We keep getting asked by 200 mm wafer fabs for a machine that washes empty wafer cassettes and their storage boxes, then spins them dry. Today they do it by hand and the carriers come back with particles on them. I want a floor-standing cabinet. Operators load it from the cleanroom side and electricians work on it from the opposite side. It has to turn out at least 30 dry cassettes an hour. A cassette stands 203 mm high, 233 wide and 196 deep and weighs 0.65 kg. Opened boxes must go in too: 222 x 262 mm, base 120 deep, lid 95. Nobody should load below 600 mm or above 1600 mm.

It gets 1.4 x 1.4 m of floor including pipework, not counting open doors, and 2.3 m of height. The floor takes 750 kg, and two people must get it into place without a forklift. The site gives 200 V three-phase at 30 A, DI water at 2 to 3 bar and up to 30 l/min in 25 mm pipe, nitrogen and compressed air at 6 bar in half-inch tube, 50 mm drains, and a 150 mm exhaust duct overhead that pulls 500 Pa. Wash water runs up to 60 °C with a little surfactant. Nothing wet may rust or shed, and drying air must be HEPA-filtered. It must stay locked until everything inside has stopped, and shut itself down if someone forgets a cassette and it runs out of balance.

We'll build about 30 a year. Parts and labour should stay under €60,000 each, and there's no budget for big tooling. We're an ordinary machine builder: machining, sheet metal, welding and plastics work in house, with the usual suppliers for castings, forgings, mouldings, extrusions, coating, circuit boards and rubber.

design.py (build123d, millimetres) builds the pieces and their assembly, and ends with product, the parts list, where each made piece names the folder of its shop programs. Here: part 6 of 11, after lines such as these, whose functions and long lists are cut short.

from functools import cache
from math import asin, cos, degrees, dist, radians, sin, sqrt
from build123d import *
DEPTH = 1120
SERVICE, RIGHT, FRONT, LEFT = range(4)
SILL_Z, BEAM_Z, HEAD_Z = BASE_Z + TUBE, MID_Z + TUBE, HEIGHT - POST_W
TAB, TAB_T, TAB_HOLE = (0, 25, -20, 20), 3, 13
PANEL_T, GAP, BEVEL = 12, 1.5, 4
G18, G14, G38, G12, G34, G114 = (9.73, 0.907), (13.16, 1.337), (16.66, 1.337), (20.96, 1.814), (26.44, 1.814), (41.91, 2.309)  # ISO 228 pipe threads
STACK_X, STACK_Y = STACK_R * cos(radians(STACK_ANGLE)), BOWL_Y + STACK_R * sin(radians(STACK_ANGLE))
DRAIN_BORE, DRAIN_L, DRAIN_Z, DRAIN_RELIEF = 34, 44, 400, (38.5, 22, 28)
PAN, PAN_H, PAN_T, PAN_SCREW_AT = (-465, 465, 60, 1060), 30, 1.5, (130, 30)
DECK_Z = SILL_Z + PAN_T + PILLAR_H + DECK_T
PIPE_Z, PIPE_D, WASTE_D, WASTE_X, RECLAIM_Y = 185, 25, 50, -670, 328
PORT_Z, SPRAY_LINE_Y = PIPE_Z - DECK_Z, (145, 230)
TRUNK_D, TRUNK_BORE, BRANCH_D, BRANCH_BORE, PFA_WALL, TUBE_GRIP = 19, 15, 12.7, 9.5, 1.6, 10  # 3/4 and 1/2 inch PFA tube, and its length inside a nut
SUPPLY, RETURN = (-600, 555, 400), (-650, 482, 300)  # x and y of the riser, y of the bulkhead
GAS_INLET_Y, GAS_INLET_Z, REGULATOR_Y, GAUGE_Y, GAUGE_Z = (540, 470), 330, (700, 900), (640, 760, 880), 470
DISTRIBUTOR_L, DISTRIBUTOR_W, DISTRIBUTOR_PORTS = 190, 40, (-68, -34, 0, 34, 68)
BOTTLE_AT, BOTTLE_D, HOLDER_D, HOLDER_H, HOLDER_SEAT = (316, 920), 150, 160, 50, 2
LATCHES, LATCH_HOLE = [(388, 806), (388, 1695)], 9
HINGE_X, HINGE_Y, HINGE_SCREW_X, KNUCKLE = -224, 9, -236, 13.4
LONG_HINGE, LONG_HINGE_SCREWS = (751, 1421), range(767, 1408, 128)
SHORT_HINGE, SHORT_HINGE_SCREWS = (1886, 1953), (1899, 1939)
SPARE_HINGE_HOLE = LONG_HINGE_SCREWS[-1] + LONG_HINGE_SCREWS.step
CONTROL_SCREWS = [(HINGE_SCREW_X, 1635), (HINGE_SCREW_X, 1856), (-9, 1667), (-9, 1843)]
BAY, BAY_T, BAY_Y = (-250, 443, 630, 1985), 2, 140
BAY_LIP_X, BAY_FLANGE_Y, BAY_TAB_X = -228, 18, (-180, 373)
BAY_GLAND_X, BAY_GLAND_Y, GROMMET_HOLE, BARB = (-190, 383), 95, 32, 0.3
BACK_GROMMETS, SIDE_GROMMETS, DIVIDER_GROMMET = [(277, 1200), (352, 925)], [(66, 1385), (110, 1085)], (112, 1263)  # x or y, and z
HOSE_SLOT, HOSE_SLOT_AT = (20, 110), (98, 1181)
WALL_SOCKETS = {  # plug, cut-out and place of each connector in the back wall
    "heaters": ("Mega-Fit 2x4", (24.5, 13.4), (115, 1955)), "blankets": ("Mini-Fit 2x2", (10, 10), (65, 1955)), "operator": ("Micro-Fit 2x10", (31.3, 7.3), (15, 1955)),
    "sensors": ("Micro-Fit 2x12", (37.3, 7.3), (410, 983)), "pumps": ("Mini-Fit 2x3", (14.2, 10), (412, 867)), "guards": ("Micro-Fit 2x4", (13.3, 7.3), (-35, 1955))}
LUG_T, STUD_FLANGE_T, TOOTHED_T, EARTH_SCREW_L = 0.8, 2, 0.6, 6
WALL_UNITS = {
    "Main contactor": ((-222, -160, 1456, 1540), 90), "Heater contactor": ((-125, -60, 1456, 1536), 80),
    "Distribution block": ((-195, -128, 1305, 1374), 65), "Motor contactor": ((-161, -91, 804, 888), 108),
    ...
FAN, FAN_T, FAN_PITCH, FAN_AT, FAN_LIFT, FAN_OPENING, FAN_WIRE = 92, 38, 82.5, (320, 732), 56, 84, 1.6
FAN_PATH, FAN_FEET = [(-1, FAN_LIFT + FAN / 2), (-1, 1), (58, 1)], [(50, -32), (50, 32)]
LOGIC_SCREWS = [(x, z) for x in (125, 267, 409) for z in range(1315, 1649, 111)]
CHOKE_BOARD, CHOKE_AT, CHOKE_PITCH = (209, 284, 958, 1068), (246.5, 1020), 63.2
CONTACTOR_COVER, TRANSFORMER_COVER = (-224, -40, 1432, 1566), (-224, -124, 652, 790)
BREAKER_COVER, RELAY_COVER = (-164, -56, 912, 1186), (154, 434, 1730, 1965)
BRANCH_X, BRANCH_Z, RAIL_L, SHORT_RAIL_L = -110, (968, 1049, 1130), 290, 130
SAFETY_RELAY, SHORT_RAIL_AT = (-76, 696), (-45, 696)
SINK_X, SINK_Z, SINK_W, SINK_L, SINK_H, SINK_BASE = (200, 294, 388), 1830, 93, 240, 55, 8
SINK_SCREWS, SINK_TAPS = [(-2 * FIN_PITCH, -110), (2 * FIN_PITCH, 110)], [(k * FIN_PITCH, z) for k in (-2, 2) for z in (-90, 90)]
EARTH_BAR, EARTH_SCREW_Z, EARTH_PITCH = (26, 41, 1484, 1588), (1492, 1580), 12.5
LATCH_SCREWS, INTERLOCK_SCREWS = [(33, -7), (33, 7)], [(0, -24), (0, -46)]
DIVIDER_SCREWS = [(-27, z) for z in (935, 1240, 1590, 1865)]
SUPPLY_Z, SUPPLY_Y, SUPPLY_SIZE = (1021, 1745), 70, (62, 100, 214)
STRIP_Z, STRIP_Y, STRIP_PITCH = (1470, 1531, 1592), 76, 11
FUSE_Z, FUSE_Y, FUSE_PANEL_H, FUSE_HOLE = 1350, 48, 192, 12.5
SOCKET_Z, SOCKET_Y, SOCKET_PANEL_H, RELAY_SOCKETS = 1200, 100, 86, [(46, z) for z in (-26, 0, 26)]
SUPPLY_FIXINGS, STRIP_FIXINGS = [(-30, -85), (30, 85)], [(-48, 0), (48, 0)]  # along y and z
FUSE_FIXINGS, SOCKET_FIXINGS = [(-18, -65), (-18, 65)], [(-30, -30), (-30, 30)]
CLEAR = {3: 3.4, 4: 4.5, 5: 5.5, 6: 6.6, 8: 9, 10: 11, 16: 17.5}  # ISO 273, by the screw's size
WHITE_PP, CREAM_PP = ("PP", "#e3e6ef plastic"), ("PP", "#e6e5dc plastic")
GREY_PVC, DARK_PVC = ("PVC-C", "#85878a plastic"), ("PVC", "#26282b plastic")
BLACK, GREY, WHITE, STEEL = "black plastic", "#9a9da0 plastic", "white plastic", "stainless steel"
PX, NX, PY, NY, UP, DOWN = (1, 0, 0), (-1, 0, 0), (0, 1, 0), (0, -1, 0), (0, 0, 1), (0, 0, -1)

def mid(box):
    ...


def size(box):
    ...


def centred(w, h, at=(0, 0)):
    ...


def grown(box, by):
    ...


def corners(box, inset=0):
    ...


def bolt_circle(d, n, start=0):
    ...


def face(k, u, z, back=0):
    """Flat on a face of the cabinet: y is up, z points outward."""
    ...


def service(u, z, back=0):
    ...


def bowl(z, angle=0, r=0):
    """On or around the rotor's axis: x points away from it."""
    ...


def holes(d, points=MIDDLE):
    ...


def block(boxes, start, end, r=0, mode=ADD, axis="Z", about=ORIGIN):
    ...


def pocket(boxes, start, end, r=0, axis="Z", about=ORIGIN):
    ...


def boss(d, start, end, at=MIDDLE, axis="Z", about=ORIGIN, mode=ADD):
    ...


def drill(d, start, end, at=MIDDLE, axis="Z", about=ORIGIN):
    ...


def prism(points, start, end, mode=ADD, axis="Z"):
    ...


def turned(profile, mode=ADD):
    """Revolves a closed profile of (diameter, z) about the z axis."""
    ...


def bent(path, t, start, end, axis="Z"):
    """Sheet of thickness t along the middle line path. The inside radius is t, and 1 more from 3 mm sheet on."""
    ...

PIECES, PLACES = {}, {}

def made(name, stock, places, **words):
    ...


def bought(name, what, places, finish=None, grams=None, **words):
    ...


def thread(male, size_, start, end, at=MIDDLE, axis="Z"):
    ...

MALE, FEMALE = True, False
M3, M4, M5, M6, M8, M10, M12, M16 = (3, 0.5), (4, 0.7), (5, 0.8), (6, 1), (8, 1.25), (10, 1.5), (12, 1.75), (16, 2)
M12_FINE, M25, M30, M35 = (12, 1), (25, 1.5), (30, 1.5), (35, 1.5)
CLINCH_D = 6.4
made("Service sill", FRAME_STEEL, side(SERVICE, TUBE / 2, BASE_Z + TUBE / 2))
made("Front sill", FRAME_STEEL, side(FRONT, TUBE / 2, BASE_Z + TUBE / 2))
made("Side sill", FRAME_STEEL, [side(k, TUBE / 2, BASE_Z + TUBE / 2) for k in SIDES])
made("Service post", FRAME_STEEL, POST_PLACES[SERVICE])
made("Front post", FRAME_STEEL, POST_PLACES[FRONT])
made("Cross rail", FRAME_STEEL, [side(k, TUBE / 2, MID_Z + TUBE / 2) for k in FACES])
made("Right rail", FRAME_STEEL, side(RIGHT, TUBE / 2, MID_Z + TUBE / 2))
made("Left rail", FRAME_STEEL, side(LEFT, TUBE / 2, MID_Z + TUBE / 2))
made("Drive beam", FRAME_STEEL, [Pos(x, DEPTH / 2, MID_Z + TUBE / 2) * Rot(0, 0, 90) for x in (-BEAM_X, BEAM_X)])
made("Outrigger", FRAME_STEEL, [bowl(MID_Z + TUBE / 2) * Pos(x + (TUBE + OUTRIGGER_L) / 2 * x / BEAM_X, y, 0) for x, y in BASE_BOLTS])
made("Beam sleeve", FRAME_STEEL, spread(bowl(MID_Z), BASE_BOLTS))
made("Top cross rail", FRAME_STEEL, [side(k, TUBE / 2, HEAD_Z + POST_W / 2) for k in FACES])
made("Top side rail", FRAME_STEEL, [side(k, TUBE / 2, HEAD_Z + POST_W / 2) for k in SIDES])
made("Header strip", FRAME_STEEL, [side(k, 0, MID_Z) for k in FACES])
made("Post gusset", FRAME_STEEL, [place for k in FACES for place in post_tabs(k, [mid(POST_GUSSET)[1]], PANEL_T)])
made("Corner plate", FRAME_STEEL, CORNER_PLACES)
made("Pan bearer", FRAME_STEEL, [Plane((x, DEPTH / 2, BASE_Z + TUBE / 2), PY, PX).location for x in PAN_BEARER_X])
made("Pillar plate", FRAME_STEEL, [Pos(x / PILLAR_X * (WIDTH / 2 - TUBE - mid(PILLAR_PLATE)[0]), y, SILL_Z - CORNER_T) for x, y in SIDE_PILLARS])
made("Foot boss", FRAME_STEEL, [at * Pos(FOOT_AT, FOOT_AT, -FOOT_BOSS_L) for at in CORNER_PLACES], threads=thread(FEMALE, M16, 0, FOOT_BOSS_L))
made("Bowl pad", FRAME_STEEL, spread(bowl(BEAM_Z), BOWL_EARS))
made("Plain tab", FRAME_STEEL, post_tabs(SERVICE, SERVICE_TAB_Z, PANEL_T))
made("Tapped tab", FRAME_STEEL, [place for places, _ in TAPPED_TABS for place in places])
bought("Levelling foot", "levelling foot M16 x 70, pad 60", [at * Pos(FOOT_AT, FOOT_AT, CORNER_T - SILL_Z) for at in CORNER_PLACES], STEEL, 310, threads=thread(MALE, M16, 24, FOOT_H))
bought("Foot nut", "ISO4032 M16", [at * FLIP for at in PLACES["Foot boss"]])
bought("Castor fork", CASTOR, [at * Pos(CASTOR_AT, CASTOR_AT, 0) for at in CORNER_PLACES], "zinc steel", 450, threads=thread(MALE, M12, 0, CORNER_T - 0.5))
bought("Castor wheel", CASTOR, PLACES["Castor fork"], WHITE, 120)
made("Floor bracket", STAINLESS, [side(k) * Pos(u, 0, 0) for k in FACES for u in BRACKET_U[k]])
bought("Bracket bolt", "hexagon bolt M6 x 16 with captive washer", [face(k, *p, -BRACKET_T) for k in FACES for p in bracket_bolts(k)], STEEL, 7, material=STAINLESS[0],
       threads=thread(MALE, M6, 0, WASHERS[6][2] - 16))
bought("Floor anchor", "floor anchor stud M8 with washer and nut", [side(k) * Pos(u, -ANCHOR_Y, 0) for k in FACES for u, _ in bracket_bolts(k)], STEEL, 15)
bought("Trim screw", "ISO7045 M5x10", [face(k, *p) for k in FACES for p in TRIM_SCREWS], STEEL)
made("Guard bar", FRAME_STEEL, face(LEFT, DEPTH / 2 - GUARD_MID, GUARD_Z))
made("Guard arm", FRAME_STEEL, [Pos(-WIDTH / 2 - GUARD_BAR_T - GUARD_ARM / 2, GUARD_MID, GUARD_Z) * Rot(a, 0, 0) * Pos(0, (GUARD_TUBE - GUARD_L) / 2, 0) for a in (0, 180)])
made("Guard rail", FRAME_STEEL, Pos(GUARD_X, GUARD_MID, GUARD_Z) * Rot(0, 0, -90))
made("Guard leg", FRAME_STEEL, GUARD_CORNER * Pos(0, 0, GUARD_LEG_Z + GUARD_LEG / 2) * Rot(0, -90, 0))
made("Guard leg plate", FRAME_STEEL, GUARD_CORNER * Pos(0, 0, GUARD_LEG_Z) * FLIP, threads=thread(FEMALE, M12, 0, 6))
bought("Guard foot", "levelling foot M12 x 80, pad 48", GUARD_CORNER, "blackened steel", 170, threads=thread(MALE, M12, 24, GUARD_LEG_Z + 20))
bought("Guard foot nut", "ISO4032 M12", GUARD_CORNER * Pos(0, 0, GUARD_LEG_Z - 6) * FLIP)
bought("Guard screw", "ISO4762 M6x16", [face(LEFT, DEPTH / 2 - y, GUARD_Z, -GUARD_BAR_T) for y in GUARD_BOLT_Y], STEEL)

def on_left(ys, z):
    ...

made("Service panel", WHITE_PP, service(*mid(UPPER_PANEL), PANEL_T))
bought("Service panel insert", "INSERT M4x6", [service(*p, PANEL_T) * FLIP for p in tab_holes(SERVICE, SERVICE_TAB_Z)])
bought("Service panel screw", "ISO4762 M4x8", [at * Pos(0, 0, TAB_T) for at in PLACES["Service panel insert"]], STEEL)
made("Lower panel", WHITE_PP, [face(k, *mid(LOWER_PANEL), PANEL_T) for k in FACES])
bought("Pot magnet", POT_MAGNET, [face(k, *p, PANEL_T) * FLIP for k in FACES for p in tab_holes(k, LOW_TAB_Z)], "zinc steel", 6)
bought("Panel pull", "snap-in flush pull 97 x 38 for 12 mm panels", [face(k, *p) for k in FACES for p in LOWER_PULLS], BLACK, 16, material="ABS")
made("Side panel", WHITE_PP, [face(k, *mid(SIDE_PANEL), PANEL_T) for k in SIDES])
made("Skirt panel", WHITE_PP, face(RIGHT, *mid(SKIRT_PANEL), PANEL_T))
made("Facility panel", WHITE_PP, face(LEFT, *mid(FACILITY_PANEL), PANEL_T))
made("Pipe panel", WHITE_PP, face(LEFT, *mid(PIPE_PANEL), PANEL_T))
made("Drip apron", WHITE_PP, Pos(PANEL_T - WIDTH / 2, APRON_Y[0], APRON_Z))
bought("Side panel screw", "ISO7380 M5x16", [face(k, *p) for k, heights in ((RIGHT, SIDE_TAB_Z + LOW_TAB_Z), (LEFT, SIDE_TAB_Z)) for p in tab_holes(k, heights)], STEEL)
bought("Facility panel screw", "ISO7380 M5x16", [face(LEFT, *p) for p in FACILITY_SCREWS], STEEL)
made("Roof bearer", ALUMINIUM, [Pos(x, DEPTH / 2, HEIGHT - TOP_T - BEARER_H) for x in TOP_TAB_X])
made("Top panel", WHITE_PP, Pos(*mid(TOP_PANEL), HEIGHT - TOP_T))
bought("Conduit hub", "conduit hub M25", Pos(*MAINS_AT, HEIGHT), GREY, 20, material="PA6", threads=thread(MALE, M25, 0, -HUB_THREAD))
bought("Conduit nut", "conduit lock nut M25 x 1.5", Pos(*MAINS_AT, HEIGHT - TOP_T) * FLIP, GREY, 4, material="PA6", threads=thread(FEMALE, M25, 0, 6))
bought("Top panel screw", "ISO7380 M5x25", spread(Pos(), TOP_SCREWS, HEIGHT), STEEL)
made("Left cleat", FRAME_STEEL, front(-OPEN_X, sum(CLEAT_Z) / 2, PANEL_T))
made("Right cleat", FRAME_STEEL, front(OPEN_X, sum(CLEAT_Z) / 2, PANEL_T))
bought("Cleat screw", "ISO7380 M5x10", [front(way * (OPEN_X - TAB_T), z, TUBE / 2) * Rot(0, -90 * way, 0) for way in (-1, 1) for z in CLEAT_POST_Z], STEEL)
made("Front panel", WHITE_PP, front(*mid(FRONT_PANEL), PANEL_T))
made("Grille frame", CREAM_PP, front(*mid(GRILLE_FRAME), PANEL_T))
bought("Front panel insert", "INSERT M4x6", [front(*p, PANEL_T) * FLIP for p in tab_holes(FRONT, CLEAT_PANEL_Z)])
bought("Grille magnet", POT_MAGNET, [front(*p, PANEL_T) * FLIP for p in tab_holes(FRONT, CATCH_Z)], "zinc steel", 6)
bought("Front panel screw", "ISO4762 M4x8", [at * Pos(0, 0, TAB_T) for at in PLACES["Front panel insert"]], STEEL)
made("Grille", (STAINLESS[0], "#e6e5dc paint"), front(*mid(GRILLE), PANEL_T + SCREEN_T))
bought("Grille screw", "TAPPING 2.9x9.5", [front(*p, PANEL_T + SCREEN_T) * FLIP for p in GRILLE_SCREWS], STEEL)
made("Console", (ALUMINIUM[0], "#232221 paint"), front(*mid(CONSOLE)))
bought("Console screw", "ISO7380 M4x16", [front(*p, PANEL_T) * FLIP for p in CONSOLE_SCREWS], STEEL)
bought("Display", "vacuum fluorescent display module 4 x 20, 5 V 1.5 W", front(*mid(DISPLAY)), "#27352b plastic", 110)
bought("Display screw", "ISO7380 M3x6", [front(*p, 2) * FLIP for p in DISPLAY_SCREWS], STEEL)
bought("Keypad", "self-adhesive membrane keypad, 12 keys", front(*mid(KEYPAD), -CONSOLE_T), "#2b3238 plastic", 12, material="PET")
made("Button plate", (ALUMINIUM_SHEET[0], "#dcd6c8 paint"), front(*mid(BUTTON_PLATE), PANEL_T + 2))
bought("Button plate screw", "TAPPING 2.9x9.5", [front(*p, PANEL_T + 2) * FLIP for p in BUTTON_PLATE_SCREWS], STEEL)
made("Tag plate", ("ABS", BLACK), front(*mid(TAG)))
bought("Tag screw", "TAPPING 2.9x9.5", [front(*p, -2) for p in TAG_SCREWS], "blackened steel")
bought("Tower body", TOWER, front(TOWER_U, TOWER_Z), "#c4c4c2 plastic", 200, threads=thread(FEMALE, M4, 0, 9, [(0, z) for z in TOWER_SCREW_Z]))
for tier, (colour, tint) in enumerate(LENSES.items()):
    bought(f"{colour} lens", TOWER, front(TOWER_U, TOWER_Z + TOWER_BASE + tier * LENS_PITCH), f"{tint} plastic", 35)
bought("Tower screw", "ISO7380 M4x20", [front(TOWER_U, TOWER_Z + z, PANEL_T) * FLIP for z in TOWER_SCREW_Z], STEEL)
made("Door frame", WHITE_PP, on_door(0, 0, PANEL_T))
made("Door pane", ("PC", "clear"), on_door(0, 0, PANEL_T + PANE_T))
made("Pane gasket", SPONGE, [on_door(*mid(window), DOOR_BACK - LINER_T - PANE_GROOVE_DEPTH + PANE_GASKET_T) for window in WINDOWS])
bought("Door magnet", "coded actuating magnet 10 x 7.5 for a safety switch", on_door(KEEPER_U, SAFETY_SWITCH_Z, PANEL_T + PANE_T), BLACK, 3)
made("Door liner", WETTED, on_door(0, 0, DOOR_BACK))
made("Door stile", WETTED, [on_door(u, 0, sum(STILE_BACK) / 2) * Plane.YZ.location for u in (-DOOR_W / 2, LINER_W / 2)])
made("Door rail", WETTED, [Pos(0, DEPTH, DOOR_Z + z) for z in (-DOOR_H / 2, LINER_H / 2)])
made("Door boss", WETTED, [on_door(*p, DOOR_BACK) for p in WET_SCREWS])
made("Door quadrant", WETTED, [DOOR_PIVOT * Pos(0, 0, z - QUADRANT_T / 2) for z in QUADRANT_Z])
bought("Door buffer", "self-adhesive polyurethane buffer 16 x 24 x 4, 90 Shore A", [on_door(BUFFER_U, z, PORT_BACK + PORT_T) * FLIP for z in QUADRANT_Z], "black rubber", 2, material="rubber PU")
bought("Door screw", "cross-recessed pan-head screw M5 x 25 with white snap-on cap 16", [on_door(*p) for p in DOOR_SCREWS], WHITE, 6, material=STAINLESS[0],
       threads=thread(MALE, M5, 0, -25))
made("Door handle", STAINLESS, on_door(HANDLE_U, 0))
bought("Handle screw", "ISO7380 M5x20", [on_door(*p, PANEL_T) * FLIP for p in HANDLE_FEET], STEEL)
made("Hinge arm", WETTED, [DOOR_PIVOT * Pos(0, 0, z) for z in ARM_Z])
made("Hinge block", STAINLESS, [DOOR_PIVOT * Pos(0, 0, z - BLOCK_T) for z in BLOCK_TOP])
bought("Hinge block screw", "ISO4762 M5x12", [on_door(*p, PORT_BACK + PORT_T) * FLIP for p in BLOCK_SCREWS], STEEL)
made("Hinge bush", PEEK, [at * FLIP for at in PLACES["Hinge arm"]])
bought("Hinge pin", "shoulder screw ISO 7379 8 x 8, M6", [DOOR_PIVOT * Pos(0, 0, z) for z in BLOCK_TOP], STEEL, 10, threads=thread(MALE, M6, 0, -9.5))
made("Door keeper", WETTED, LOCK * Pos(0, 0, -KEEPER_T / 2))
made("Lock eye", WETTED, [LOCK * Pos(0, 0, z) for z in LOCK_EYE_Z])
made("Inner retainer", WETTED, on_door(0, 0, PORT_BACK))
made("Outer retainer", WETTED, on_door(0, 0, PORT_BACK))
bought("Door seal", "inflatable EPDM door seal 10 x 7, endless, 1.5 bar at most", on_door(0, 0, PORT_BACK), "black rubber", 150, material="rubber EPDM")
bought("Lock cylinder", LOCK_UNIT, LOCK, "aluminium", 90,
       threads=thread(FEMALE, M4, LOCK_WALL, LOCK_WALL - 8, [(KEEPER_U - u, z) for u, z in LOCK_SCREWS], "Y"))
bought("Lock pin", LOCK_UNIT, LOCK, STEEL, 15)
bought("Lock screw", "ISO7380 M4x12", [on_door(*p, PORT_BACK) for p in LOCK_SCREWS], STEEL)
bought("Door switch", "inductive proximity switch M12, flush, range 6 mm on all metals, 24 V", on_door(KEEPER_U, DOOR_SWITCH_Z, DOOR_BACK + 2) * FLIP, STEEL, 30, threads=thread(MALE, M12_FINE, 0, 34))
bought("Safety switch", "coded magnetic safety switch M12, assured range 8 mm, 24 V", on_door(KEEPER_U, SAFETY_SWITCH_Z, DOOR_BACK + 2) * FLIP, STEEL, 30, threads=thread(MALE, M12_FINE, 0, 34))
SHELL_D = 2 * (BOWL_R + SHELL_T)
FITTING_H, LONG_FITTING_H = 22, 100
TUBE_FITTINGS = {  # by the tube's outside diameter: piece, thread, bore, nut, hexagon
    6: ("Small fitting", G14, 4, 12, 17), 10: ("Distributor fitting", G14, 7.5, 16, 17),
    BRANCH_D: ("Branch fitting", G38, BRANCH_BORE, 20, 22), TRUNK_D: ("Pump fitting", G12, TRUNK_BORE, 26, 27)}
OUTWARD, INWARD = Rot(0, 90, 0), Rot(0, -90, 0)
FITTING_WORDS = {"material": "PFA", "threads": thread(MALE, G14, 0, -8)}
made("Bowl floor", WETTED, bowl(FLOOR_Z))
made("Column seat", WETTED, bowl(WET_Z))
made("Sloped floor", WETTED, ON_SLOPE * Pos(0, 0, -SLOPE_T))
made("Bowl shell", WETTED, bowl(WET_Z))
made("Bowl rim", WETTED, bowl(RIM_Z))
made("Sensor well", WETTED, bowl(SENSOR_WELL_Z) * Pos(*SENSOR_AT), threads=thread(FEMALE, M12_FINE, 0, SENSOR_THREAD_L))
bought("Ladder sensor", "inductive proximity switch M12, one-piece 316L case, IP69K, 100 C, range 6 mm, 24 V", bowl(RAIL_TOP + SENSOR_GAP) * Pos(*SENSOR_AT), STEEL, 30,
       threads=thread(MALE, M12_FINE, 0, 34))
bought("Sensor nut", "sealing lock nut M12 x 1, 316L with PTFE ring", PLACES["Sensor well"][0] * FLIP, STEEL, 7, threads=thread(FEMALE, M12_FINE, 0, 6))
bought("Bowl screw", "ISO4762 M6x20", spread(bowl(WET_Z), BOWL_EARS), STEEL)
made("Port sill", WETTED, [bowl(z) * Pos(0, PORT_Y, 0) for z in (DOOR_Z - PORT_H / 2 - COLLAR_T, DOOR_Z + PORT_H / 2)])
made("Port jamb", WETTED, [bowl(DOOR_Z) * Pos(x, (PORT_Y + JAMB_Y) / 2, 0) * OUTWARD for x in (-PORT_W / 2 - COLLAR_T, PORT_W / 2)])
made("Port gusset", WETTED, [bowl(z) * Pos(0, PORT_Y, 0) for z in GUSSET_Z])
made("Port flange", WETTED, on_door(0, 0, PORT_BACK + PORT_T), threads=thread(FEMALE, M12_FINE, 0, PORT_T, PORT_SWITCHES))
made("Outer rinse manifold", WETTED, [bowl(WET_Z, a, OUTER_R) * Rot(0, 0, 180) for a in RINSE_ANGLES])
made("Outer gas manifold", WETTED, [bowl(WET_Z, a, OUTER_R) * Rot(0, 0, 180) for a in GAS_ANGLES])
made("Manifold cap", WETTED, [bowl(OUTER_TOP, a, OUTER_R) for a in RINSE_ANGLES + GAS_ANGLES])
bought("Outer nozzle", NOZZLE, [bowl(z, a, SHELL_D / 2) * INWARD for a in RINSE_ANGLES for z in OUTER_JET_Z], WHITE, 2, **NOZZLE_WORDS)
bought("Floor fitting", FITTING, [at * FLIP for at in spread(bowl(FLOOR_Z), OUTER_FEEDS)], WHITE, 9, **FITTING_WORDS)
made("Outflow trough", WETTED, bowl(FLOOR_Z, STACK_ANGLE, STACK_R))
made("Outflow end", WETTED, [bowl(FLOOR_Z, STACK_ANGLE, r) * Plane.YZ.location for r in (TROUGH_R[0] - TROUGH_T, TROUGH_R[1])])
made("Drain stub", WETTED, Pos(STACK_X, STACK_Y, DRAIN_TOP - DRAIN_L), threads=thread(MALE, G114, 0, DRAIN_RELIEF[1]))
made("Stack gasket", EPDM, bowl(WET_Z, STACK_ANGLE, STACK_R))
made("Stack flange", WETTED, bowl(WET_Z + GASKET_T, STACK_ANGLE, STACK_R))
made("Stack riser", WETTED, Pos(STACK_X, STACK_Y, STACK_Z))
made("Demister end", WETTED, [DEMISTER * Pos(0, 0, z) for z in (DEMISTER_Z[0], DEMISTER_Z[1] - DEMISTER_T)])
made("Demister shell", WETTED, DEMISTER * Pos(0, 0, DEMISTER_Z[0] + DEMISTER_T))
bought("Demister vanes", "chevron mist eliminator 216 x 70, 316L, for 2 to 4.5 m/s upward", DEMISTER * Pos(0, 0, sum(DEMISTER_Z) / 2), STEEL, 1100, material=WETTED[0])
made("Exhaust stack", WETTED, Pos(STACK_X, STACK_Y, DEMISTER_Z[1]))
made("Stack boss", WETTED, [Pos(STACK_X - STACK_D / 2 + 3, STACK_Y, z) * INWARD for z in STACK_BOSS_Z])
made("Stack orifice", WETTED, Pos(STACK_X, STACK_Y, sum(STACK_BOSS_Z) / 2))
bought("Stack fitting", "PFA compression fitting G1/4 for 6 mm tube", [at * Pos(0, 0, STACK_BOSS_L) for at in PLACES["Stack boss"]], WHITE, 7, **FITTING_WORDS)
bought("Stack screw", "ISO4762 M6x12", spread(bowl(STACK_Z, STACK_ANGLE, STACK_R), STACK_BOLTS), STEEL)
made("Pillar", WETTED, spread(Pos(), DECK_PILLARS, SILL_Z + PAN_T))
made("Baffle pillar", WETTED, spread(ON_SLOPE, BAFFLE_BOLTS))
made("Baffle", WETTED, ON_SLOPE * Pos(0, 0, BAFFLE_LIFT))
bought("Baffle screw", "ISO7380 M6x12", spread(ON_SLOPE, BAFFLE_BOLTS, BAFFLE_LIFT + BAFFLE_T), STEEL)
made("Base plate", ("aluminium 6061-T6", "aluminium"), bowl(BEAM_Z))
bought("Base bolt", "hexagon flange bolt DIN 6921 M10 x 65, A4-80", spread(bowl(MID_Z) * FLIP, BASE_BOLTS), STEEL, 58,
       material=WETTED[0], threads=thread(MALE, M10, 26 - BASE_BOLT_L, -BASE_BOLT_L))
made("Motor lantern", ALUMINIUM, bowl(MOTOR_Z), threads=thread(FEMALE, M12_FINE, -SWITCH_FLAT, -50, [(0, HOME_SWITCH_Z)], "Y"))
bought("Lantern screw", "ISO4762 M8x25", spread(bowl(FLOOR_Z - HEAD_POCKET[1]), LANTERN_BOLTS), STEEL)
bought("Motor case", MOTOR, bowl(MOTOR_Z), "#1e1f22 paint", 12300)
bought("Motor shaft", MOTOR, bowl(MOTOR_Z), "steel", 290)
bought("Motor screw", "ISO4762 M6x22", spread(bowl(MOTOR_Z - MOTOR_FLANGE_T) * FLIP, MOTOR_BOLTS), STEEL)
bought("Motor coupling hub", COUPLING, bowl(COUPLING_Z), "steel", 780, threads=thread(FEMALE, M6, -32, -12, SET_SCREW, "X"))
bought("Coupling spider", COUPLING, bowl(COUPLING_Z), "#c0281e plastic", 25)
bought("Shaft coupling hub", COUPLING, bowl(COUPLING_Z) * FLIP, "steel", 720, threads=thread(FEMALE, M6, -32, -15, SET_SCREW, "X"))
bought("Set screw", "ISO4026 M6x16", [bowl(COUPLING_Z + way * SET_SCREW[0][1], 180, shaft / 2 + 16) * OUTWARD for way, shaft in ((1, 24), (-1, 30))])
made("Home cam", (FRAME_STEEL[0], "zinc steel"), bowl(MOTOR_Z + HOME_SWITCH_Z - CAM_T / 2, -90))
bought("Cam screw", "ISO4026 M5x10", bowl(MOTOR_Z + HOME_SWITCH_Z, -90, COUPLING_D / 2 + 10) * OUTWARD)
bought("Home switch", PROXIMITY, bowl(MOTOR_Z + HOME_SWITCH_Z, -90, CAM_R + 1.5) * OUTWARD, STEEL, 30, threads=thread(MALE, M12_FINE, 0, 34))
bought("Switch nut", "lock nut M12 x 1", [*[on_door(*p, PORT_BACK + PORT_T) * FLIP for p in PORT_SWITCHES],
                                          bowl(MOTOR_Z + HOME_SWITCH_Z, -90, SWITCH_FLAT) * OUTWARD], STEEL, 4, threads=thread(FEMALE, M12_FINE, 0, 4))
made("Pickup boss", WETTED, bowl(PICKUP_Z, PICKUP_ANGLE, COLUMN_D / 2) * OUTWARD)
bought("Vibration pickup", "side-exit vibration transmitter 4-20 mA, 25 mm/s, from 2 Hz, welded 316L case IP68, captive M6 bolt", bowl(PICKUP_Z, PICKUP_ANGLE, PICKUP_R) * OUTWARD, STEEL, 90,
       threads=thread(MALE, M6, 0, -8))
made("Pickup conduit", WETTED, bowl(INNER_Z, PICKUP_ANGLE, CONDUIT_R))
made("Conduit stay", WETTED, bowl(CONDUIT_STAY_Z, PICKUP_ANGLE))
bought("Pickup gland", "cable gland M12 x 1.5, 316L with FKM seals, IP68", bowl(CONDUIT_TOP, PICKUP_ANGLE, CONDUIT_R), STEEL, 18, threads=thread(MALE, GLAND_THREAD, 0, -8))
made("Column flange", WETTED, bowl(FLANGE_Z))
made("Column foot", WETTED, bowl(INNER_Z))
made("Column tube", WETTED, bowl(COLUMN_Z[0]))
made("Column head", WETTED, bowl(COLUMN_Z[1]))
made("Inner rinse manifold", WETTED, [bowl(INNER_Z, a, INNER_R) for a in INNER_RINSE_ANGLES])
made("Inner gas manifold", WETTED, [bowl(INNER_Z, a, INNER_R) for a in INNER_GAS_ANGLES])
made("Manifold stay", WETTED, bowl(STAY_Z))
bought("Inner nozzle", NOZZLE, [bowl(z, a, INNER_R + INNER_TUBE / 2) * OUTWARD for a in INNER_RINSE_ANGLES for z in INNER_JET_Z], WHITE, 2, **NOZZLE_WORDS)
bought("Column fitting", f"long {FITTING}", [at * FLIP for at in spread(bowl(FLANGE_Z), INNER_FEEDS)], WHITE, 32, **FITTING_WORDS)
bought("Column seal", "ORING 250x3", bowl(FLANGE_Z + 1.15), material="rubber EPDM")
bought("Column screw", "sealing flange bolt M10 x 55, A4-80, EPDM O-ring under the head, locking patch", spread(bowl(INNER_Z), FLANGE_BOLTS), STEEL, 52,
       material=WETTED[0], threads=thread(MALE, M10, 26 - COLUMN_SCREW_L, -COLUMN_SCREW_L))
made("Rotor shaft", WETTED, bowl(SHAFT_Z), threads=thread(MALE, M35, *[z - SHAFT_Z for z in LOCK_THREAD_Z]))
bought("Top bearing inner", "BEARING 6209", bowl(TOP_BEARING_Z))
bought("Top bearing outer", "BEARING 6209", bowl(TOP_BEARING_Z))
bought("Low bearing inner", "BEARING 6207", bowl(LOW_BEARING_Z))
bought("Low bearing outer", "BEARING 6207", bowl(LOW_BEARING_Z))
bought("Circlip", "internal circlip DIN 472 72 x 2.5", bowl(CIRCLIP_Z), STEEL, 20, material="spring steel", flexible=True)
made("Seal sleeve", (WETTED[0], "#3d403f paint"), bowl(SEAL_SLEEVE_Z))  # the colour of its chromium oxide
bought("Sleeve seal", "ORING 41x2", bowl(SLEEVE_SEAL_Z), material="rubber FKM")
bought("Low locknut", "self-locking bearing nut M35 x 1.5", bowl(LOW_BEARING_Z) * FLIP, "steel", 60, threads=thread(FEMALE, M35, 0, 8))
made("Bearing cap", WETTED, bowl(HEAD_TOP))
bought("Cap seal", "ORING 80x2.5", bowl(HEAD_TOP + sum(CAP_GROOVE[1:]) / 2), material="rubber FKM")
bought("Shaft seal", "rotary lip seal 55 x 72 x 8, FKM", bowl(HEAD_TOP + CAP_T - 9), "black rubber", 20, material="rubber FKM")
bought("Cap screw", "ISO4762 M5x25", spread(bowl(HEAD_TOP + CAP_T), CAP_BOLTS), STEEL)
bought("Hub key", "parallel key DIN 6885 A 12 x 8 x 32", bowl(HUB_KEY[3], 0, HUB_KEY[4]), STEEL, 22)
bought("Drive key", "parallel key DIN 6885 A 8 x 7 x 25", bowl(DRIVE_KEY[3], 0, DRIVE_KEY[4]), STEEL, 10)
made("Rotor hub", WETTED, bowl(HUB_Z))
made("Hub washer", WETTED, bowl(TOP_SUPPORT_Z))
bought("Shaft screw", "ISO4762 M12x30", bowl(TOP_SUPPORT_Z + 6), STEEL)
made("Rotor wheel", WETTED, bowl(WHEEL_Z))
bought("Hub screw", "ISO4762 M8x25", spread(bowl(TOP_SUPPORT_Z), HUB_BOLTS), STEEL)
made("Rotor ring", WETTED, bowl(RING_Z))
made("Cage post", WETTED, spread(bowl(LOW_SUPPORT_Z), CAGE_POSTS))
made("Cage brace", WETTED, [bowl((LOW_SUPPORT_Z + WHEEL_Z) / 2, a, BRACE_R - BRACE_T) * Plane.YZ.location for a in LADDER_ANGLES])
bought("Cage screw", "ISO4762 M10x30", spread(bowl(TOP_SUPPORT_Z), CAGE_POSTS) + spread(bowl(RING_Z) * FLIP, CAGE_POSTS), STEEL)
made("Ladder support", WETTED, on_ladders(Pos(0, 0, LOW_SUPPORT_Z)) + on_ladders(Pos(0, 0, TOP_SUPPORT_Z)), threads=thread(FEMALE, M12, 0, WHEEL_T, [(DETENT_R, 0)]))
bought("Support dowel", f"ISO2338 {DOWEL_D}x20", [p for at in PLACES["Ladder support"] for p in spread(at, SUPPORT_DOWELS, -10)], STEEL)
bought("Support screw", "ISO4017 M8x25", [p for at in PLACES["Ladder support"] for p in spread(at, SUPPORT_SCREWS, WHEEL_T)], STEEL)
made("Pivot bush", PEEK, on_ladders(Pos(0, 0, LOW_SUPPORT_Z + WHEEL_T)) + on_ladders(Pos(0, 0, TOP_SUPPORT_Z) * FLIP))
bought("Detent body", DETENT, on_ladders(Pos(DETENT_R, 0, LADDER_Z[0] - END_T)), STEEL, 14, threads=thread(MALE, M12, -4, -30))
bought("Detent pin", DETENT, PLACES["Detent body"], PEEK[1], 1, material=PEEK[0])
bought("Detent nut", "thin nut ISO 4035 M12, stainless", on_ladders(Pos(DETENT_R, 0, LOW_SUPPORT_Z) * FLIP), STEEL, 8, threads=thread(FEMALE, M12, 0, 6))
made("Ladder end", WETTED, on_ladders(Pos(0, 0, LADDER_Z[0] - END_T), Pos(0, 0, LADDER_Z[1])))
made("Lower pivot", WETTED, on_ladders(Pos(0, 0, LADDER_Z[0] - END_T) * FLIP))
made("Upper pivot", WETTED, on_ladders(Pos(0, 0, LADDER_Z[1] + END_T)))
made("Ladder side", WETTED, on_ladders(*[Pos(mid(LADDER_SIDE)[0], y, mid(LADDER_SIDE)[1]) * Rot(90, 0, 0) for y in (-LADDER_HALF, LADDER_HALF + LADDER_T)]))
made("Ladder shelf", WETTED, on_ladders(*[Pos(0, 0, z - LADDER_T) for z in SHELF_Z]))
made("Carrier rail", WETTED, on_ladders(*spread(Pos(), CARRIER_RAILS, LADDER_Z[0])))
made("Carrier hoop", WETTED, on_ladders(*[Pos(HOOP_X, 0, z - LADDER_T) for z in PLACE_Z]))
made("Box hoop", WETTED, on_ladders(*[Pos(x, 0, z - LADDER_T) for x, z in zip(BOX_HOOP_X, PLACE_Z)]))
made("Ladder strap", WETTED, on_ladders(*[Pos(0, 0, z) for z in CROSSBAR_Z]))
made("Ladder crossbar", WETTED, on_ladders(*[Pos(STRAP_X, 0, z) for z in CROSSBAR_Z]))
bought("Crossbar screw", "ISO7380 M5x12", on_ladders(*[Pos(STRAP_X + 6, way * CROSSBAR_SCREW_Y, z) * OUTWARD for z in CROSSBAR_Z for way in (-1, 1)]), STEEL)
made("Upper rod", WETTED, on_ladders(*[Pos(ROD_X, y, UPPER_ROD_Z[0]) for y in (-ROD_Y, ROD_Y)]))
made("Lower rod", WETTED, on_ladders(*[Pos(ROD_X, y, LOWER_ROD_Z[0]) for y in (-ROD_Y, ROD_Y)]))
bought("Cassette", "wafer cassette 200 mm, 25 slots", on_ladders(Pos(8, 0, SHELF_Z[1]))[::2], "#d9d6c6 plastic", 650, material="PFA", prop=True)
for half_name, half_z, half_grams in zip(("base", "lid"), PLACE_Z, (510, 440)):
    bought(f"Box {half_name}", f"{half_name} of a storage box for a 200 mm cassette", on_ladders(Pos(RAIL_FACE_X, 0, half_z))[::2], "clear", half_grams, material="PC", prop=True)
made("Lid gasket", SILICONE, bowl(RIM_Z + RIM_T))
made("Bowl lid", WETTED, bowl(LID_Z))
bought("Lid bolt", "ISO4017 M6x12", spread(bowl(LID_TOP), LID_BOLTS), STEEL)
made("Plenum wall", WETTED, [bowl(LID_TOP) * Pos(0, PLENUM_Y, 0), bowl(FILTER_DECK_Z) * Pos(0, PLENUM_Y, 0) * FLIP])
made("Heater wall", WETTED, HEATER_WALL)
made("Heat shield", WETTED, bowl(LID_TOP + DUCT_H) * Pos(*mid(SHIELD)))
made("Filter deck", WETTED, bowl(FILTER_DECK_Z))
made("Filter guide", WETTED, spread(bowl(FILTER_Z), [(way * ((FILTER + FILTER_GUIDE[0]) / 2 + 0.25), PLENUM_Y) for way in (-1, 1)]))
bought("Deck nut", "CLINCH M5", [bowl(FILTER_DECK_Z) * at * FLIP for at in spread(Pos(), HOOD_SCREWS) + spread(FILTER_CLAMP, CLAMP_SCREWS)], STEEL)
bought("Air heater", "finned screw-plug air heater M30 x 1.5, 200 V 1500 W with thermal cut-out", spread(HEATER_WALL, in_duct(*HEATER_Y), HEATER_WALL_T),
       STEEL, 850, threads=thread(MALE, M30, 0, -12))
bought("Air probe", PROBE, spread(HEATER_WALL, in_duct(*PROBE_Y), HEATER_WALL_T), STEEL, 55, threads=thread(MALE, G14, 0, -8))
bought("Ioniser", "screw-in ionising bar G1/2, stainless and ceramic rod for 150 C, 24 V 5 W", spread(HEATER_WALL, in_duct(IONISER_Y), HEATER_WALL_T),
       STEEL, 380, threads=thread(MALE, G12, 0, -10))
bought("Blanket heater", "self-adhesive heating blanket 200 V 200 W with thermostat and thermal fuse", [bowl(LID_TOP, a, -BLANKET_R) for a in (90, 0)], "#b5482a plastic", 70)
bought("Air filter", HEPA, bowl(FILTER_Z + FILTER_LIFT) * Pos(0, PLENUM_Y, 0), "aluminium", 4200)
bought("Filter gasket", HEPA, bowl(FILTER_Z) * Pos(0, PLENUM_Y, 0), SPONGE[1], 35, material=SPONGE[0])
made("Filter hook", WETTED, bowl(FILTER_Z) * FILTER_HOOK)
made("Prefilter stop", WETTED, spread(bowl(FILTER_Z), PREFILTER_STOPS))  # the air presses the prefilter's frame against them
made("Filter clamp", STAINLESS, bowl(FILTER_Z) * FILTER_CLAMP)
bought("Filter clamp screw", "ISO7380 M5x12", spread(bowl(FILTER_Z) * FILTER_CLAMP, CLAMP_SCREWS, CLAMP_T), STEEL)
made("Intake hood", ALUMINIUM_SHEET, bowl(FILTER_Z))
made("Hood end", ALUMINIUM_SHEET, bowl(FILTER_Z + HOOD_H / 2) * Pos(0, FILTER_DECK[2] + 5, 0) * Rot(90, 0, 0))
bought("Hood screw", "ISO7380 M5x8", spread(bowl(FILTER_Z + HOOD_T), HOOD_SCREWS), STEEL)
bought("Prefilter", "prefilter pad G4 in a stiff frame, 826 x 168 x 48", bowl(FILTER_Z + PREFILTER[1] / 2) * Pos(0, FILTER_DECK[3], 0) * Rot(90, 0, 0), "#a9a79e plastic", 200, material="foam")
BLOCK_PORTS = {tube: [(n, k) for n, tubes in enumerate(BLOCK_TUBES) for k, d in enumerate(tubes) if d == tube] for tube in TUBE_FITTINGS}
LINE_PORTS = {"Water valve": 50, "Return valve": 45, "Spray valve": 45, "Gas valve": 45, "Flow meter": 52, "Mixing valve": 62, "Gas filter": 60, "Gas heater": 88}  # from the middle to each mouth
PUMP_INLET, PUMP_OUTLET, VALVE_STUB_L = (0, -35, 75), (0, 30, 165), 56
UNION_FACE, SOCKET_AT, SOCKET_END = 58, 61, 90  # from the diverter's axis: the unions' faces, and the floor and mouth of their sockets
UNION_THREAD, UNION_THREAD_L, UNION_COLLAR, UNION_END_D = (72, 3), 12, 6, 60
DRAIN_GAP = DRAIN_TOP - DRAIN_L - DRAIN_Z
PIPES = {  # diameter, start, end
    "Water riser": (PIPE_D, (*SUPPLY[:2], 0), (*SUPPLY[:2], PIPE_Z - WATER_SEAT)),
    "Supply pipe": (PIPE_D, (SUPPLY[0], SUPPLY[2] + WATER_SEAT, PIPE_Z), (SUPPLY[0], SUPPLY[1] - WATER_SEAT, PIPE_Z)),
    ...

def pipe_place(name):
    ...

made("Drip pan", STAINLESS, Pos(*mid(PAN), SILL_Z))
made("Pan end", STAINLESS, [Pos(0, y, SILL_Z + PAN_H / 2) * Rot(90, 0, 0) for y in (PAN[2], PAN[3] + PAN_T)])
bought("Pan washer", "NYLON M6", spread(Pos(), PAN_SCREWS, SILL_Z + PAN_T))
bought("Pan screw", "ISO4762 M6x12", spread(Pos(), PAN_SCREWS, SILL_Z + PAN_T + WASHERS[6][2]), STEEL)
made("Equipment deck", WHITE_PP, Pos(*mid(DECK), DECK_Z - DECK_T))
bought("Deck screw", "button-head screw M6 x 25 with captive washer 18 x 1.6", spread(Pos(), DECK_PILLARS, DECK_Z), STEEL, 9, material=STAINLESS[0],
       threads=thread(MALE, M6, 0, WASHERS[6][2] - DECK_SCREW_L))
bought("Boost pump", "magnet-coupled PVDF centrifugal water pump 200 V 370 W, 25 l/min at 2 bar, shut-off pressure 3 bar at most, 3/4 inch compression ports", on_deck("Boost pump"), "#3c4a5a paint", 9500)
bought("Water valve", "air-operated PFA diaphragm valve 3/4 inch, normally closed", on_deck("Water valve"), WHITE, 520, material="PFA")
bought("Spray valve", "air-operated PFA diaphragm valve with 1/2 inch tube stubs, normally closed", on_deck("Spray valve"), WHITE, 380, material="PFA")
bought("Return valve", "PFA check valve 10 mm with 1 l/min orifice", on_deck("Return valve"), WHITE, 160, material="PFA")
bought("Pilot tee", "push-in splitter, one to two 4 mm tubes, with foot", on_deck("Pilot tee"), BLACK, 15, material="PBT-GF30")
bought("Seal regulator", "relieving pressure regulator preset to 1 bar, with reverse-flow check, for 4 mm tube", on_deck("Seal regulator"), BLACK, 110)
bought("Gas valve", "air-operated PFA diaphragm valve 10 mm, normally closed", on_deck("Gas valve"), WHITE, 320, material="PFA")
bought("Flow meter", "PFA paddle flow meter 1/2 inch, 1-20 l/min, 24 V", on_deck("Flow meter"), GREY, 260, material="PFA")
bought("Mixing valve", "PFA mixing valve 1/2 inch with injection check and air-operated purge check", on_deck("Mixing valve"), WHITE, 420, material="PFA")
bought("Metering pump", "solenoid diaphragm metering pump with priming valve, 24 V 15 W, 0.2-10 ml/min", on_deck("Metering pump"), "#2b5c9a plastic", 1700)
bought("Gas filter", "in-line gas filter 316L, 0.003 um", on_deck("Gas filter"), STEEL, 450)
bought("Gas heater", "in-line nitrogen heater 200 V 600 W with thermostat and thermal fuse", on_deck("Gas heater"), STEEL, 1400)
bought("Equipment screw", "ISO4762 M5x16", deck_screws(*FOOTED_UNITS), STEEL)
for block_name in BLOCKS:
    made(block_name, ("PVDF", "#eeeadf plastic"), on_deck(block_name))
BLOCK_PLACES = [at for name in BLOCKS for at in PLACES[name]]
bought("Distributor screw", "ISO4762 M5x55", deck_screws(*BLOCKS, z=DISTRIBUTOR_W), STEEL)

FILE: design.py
for tube_d, sizes, grams in ((6, "G1/4 for 6 mm", 7), (10, "G1/4 for 10 mm", 9), (BRANCH_D, "G3/8 for 1/2 inch", 16), (TRUNK_D, "G1/2 for 3/4 inch", 24)):
    fitting_name, fitting_thread, *_ = TUBE_FITTINGS[tube_d]
    bought(fitting_name, f"PFA {'flare' if tube_d < BRANCH_D else 'compression'} fitting {sizes} tube", [BLOCK_PLACES[n] * Pos(DISTRIBUTOR_PORTS[k], 0, DISTRIBUTOR_W) for n, k in BLOCK_PORTS[tube_d]], WHITE, grams,
           material="PFA", threads=thread(MALE, fitting_thread, 0, -8))
bought("Distributor plug", "PFA plug G1/4", [at * Rot(0, 0, a) * Pos(DISTRIBUTOR_L / 2, 0, DISTRIBUTOR_W / 2) * OUTWARD for at in BLOCK_PLACES for a in (0, 180)],
       WHITE, 5, **FITTING_WORDS)
made("Bottle holder", WHITE_PP, Pos(*BOTTLE_AT, DECK_Z - HOLDER_SEAT))
bought("Surfactant bottle", "HDPE bottle 4 l with two dip tubes and level switch", Pos(*BOTTLE_AT, DECK_Z - HOLDER_SEAT), WHITE, 260, material="HDPE")
bought("Leak sensor", "self-adhesive optical leak sensor 24 V", bowl(SILL_Z + PAN_T), BLACK, 25)
bought("Drain diverter", "air-operated PVC true-union three-way valve with EPDM O-rings, G1 1/4 swivel nut to two 50 mm unions", Pos(STACK_X, STACK_Y, DRAIN_Z), DARK_PVC[1], 1700,
       material="PVC", threads=thread(FEMALE, G114, DRAIN_GAP + 20, DRAIN_GAP) + thread(MALE, UNION_THREAD, UNION_THREAD_L + 4 - UNION_FACE, -UNION_FACE, axis="X")
       + thread(MALE, UNION_THREAD, UNION_FACE - UNION_THREAD_L - 4, UNION_FACE, axis="Y"))
UNIONS = [Plane((STACK_X, STACK_Y, DRAIN_Z), z_dir=way).offset(UNION_FACE).location for way in (NX, PY)]
bought("Union end", "PVC union end with 50 mm solvent socket", UNIONS, DARK_PVC[1], 50, material="PVC")
bought("Union nut", "PVC union nut for 50 mm pipe, tightened by hand", UNIONS, DARK_PVC[1], 55, material="PVC", threads=thread(FEMALE, UNION_THREAD, -UNION_THREAD_L, UNION_COLLAR))
for pipe_name, (pipe_d, *_) in PIPES.items():
    made(pipe_name, GREY_PVC if pipe_d == PIPE_D else DARK_PVC, pipe_place(pipe_name))
PLACES["Water riser"].append(Pos(*RETURN[:2], 0))
bought("Drain elbow", "PVC elbow 50 mm, solvent weld", [Pos(WASTE_X, STACK_Y, DRAIN_Z), Plane((STACK_X, RECLAIM_Y, DRAIN_Z), NX, PY).location], DARK_PVC[1], 150, material="PVC")
bought("Water elbow", "PVC-C elbow 25 mm, solvent weld, 6 bar at 60 C", [Plane((x, y, PIPE_Z), PX, NY).location for x, _, y in (SUPPLY, RETURN)], GREY_PVC[1], 30, material="PVC-C")
bought("Stop valve", "PVC-C angle diaphragm valve 25 mm with hand wheel, 6 bar at 60 C", [Pos(x, y, PIPE_Z) * Rot(0, 0, -90) for x, y, _ in (SUPPLY, RETURN)], GREY, 330, material="PVC-C")
for bulkhead_name, tube_end, (*_, bulkhead_y) in (("Water bulkhead", "3/4 inch compression", SUPPLY), ("Return bulkhead", "10 mm flare", RETURN)):
    bought(bulkhead_name, f"PVC-C bulkhead G3/4, 6 bar at 60 C, 25 mm socket to {tube_end}", face(LEFT, DEPTH / 2 - bulkhead_y, PIPE_Z), GREY_PVC[1], 40,
           material="PVC-C", threads=thread(MALE, G34, 0, -16))
bought("Gas bulkhead", "316 bulkhead G1/2, 1/2 inch compression", [face(LEFT, *p) for p in on_left(GAS_INLET_Y, GAS_INLET_Z)], STEEL, 120, threads=thread(MALE, G12, 0, -16))
bought("Pressure gauge", "panel pressure gauge 50 mm, 0-10 bar, for 6 mm tube", [face(LEFT, *p) for p in on_left(GAUGE_Y, GAUGE_Z)], STEEL, 110, threads=thread(MALE, G12, 0, -16))
bought("Gas regulator", "panel pressure regulator 0.5-7 bar, M30 neck, with a fitting for each tube and a plug in the spare gauge port",
       [face(LEFT, *p, PANEL_T) * Rot(0, 180, turn) for p, turn in zip(on_left(REGULATOR_Y, GAS_INLET_Z), (180, 0))], BLACK, 350, threads=thread(MALE, M30, 0, -14))


def lead(place, mouth, out, straight):
    """Where a tube ends inside a nut, and its first corner beyond the mouth."""
    return [(place * Pos(Vector(mouth) + Vector(out) * length)).position for length in (-TUBE_GRIP, straight)]


def unit_lead(name, k, way, straight):
    return lead(PLACES[name][k], (way[0] * LINE_PORTS[name], 0, PORT_Z), way, straight)


def block_lead(n, k, level):
    high = DISTRIBUTOR_W + FITTING_H
    return lead(BLOCK_PLACES[n], (DISTRIBUTOR_PORTS[k], 0, high), UP, level - DECK_Z - high)


# PFA tube of these sizes would kink if it were bent cold so tightly: it is formed warm.
TUBE_BEND_R, DELIVERY_Z, CROSSOVER_Z = {TRUNK_D: 50, BRANCH_D: 35}, 405, 285
FORMED_TUBES = {  # diameter; ends and corners of the middle line
    "Inlet tube": (TRUNK_D, [lead(PLACES["Water bulkhead"][0], (0, 0, -30), DOWN, 0)[0], unit_lead("Water valve", 0, NX, 0)[0]]),
    "Suction tube": (TRUNK_D, unit_lead("Water valve", 0, PX, 90) + lead(PLACES["Boost pump"][0], PUMP_INLET, NY, 45)[::-1]),
    "Delivery tube": (TRUNK_D, lead(PLACES["Boost pump"][0], PUMP_OUTLET, UP, DELIVERY_Z - DECK_Z - PUMP_OUTLET[2]) + block_lead(0, 3, DELIVERY_Z)[::-1]),
    "Outer meter tube": (BRANCH_D, [*block_lead(0, 4, CROSSOVER_Z), Vector(-125, SPRAY_LINE_Y[0], CROSSOVER_Z), *unit_lead("Flow meter", 0, NX, 63)[::-1]]),
    "Inner meter tube": (BRANCH_D, [*block_lead(0, 2, CROSSOVER_Z), Vector(-150, SPRAY_LINE_Y[1], CROSSOVER_Z), *unit_lead("Flow meter", 1, NX, 88)[::-1]]),
    "Outer spray tube": (BRANCH_D, [*unit_lead("Mixing valve", 0, PX, 55), Vector(403, SPRAY_LINE_Y[0], CROSSOVER_Z), *block_lead(1, 4, CROSSOVER_Z)[::-1]]),
    "Inner spray tube": (BRANCH_D, [*unit_lead("Mixing valve", 1, PX, 55), Vector(403, 400, CROSSOVER_Z), *block_lead(2, 4, CROSSOVER_Z)[::-1]])}


def formed_tube(name):
    """About its first end."""
    d, points = FORMED_TUBES[name]
    with BuildPart() as part:
        with BuildLine() as path:
            FilletPolyline(*[p - points[0] for p in points], radius=TUBE_BEND_R[d])
        with BuildSketch(Plane((0, 0, 0), z_dir=points[1] - points[0])) as section:
            Circle(d / 2)
            holes(d - 2 * PFA_WALL)
        sweep(section.sketch.face(), path.line)
    return part.part


def make_inlet_tube():
    d, (start, end) = FORMED_TUBES["Inlet tube"]
    with BuildPart() as part:
        boss(d, 0, end.X - start.X, axis="X")
        drill(d - 2 * PFA_WALL, 0, end.X - start.X, axis="X")
    return part.part


def make_suction_tube():
    return formed_tube("Suction tube")


def make_delivery_tube():
    return formed_tube("Delivery tube")


def make_outer_meter_tube():
    return formed_tube("Outer meter tube")


def make_inner_meter_tube():
    return formed_tube("Inner meter tube")


def make_outer_spray_tube():
    return formed_tube("Outer spray tube")


def make_inner_spray_tube():
    return formed_tube("Inner spray tube")


for tube_name, (_, tube_points) in FORMED_TUBES.items():
    made(tube_name, ("PFA", WHITE), Pos(tube_points[0]), flexible=True)


# ---------------------------------------------------------------- electrical bay

def wall_feet(name):
    """The screw holes of a unit on the back wall."""
    box = WALL_UNITS[name][0]
    xs = (box[0] + 45, box[1] - 45) if size(box)[0] > 200 else (mid(box)[0],)
    return [(x, z) for x in xs for z in (box[2] - 7, box[3] + 7)]


def on_wall(x, z, lift=0):
    return service(x, z, BAY_Y - lift)


def shifted(points, *origins):
    return [(a + u, b + v) for a, b in origins for u, v in points]


def rail_holes(length):
    return [(way * (length / 2 - 10), 0) for way in (-1, 1)]


WALL_FEET = [p for name in WALL_UNITS for p in wall_feet(name)]
SINKS = [(x, SINK_Z) for x in SINK_X]
RAIL_SCREWS = shifted([p[::-1] for p in rail_holes(RAIL_L)], (BRANCH_X, BRANCH_Z[1])) + shifted(rail_holes(SHORT_RAIL_L), SHORT_RAIL_AT)
EARTH_SCREWS = [(mid(EARTH_BAR)[0], z) for z in EARTH_SCREW_Z]
EARTH_TERMINALS = shifted([(0, EARTH_PITCH * (k - 2.5)) for k in range(6)], mid(EARTH_BAR))
RELAY_SPACERS = shifted(SINK_TAPS[:2], SINKS[0]) + shifted(SINK_TAPS[2:], SINKS[-1])
CHOKE_SCREWS, CHOKE_LEADS = corners(CHOKE_BOARD, 7), bolt_circle(CHOKE_PITCH, 2)
TALL_SPACERS, BREAKER_SPACERS = corners(CONTACTOR_COVER, 10) + corners(TRANSFORMER_COVER, 10), corners(BREAKER_COVER, 7)
DIVIDER_FIXINGS = (shifted(SUPPLY_FIXINGS, *[(SUPPLY_Y, z) for z in SUPPLY_Z]) + shifted(STRIP_FIXINGS, *[(STRIP_Y, z) for z in STRIP_Z])
                   + shifted(FUSE_FIXINGS, (FUSE_Y, FUSE_Z)) + shifted(SOCKET_FIXINGS, (SOCKET_Y, SOCKET_Z)))
BAY_HALF, BAY_DEPTH = size(BAY)[0] / 2, BAY_Y - PANEL_T
BAY_PATH = [(BAY_LIP_X - mid(BAY)[0], BAY_DEPTH - 1), (1 - BAY_HALF, BAY_DEPTH - 1), (1 - BAY_HALF, -1), (BAY_HALF - 1, -1), (BAY_HALF - 1, BAY_DEPTH)]
BAY_END_PATH = [(BAY_FLANGE_Y + 1, -32), (BAY_FLANGE_Y + 1, -1), (BAY_Y + BAY_T, -1)]


def on_side(y, z):
    return z - mid(BAY)[1], BAY_Y - y


def make_bay_wall():
    """Back and sides in one sheet, about the middle of the back's inner face."""
    taps = (WALL_FEET + RAIL_SCREWS + EARTH_SCREWS + TALL_SPACERS + DIVIDER_SCREWS + LOGIC_SCREWS + BREAKER_SPACERS
            + CHOKE_SCREWS + shifted(LATCH_SCREWS, *LATCHES) + shifted(FAN_FEET, FAN_AT))
    with BuildPart() as part:
        bent(BAY_PATH, BAY_T, -size(BAY)[1] / 2, size(BAY)[1] / 2, "Y")
        drill(4, -BAY_T, 0, taps, about=BAY)
        drill(CLINCH_D, -BAY_T, 0, shifted(SINK_SCREWS, *SINKS), about=BAY)
        drill(4, BAY_DEPTH - BAY_T, BAY_DEPTH, [(HINGE_SCREW_X, z) for z in (*LONG_HINGE_SCREWS, *SHORT_HINGE_SCREWS)] + CONTROL_SCREWS[:2], about=BAY)
        drill(CLEAR[4], BAY_DEPTH - BAY_T, BAY_DEPTH, [(HINGE_SCREW_X, SPARE_HINGE_HOLE)], about=BAY)
        drill(GROMMET_HOLE, -BAY_T, 0, BACK_GROMMETS, about=BAY)
        pocket([centred(*cutout, at) for _, cutout, at in WALL_SOCKETS.values()], -BAY_T, 0, 0.5, about=BAY)
        drill(GROMMET_HOLE, BAY_HALF - BAY_T, BAY_HALF, [on_side(*p) for p in SIDE_GROMMETS], "X")
        pocket(centred(*HOSE_SLOT[::-1], on_side(*HOSE_SLOT_AT)), BAY_HALF - BAY_T, BAY_HALF, 8, "X")
    return part.part


def make_bay_end():
    with BuildPart() as part:
        bent(BAY_END_PATH, BAY_T, -BAY_HALF, BAY_HALF, "X")
        drill(CLEAR[5], BAY_FLANGE_Y, BAY_FLANGE_Y + BAY_T, [(x - mid(BAY)[0], BEAM_Z + TAB_HOLE - BAY[2]) for x in BAY_TAB_X], "Y")
        drill(GROMMET_HOLE, -BAY_T, 0, [(x - mid(BAY)[0], BAY_GLAND_Y) for x in BAY_GLAND_X])
    return part.part


def make_bay_grommet():
    bore, head, shank = GROMMET_HOLE - 6, GROMMET_HOLE + 4, GROMMET_HOLE - 0.1
    with BuildPart() as part:
        turned([(bore + 2, -2), (head, -2), (head, 0), (shank, 0), (shank, BAY_T), (GROMMET_HOLE + 2 * BARB, BAY_T), (shank - 1, BAY_T + 3), (bore + 2, BAY_T + 3), (bore, BAY_T + 2), (bore, -1)])
    return part.part


def make_hose_grommet():
    slot, edge = centred(*HOSE_SLOT[::-1]), HOSE_SLOT[0] / 2
    with BuildPart() as part:
        block(grown(slot, 2), -2, 0, 10)
        block(grown(slot, -0.05), 0, BAY_T + 3, 8)
        prism([(-edge - BARB, BAY_T), (edge + BARB, BAY_T), (edge - 0.5, BAY_T + 3), (0.5 - edge, BAY_T + 3)], -30, 30, axis="X")
        pocket(grown(slot, -3), -2, BAY_T + 3, 5)
    return part.part


def make_tie_mount():
    with BuildPart() as part:
        block(centred(19, 19), 0, 1.5, 2)
        block(centred(10, 10), 1.5, 4.5)
        pocket([centred(10, 5), centred(5, 10)], 1.5, 3.3)
    return part.part


def make_tie_bridge():
    """Its thin base, with room for a weld at each end, is pressed to the shell's curve."""
    with BuildPart() as part:
        add(make_tie_mount())
        block(centred(44, 19), -0.5, 1.5, 2)
        drill(SHELL_D, -23, 23, [(0, -SHELL_D / 2)], "X")
    return part.part


def make_earth_stud():
    with BuildPart() as part:
        turned([(0, 0), (11, 0), (11, STUD_FLANGE_T), (M5[0], STUD_FLANGE_T), (M5[0], 10), (0, 10)])
    return part.part
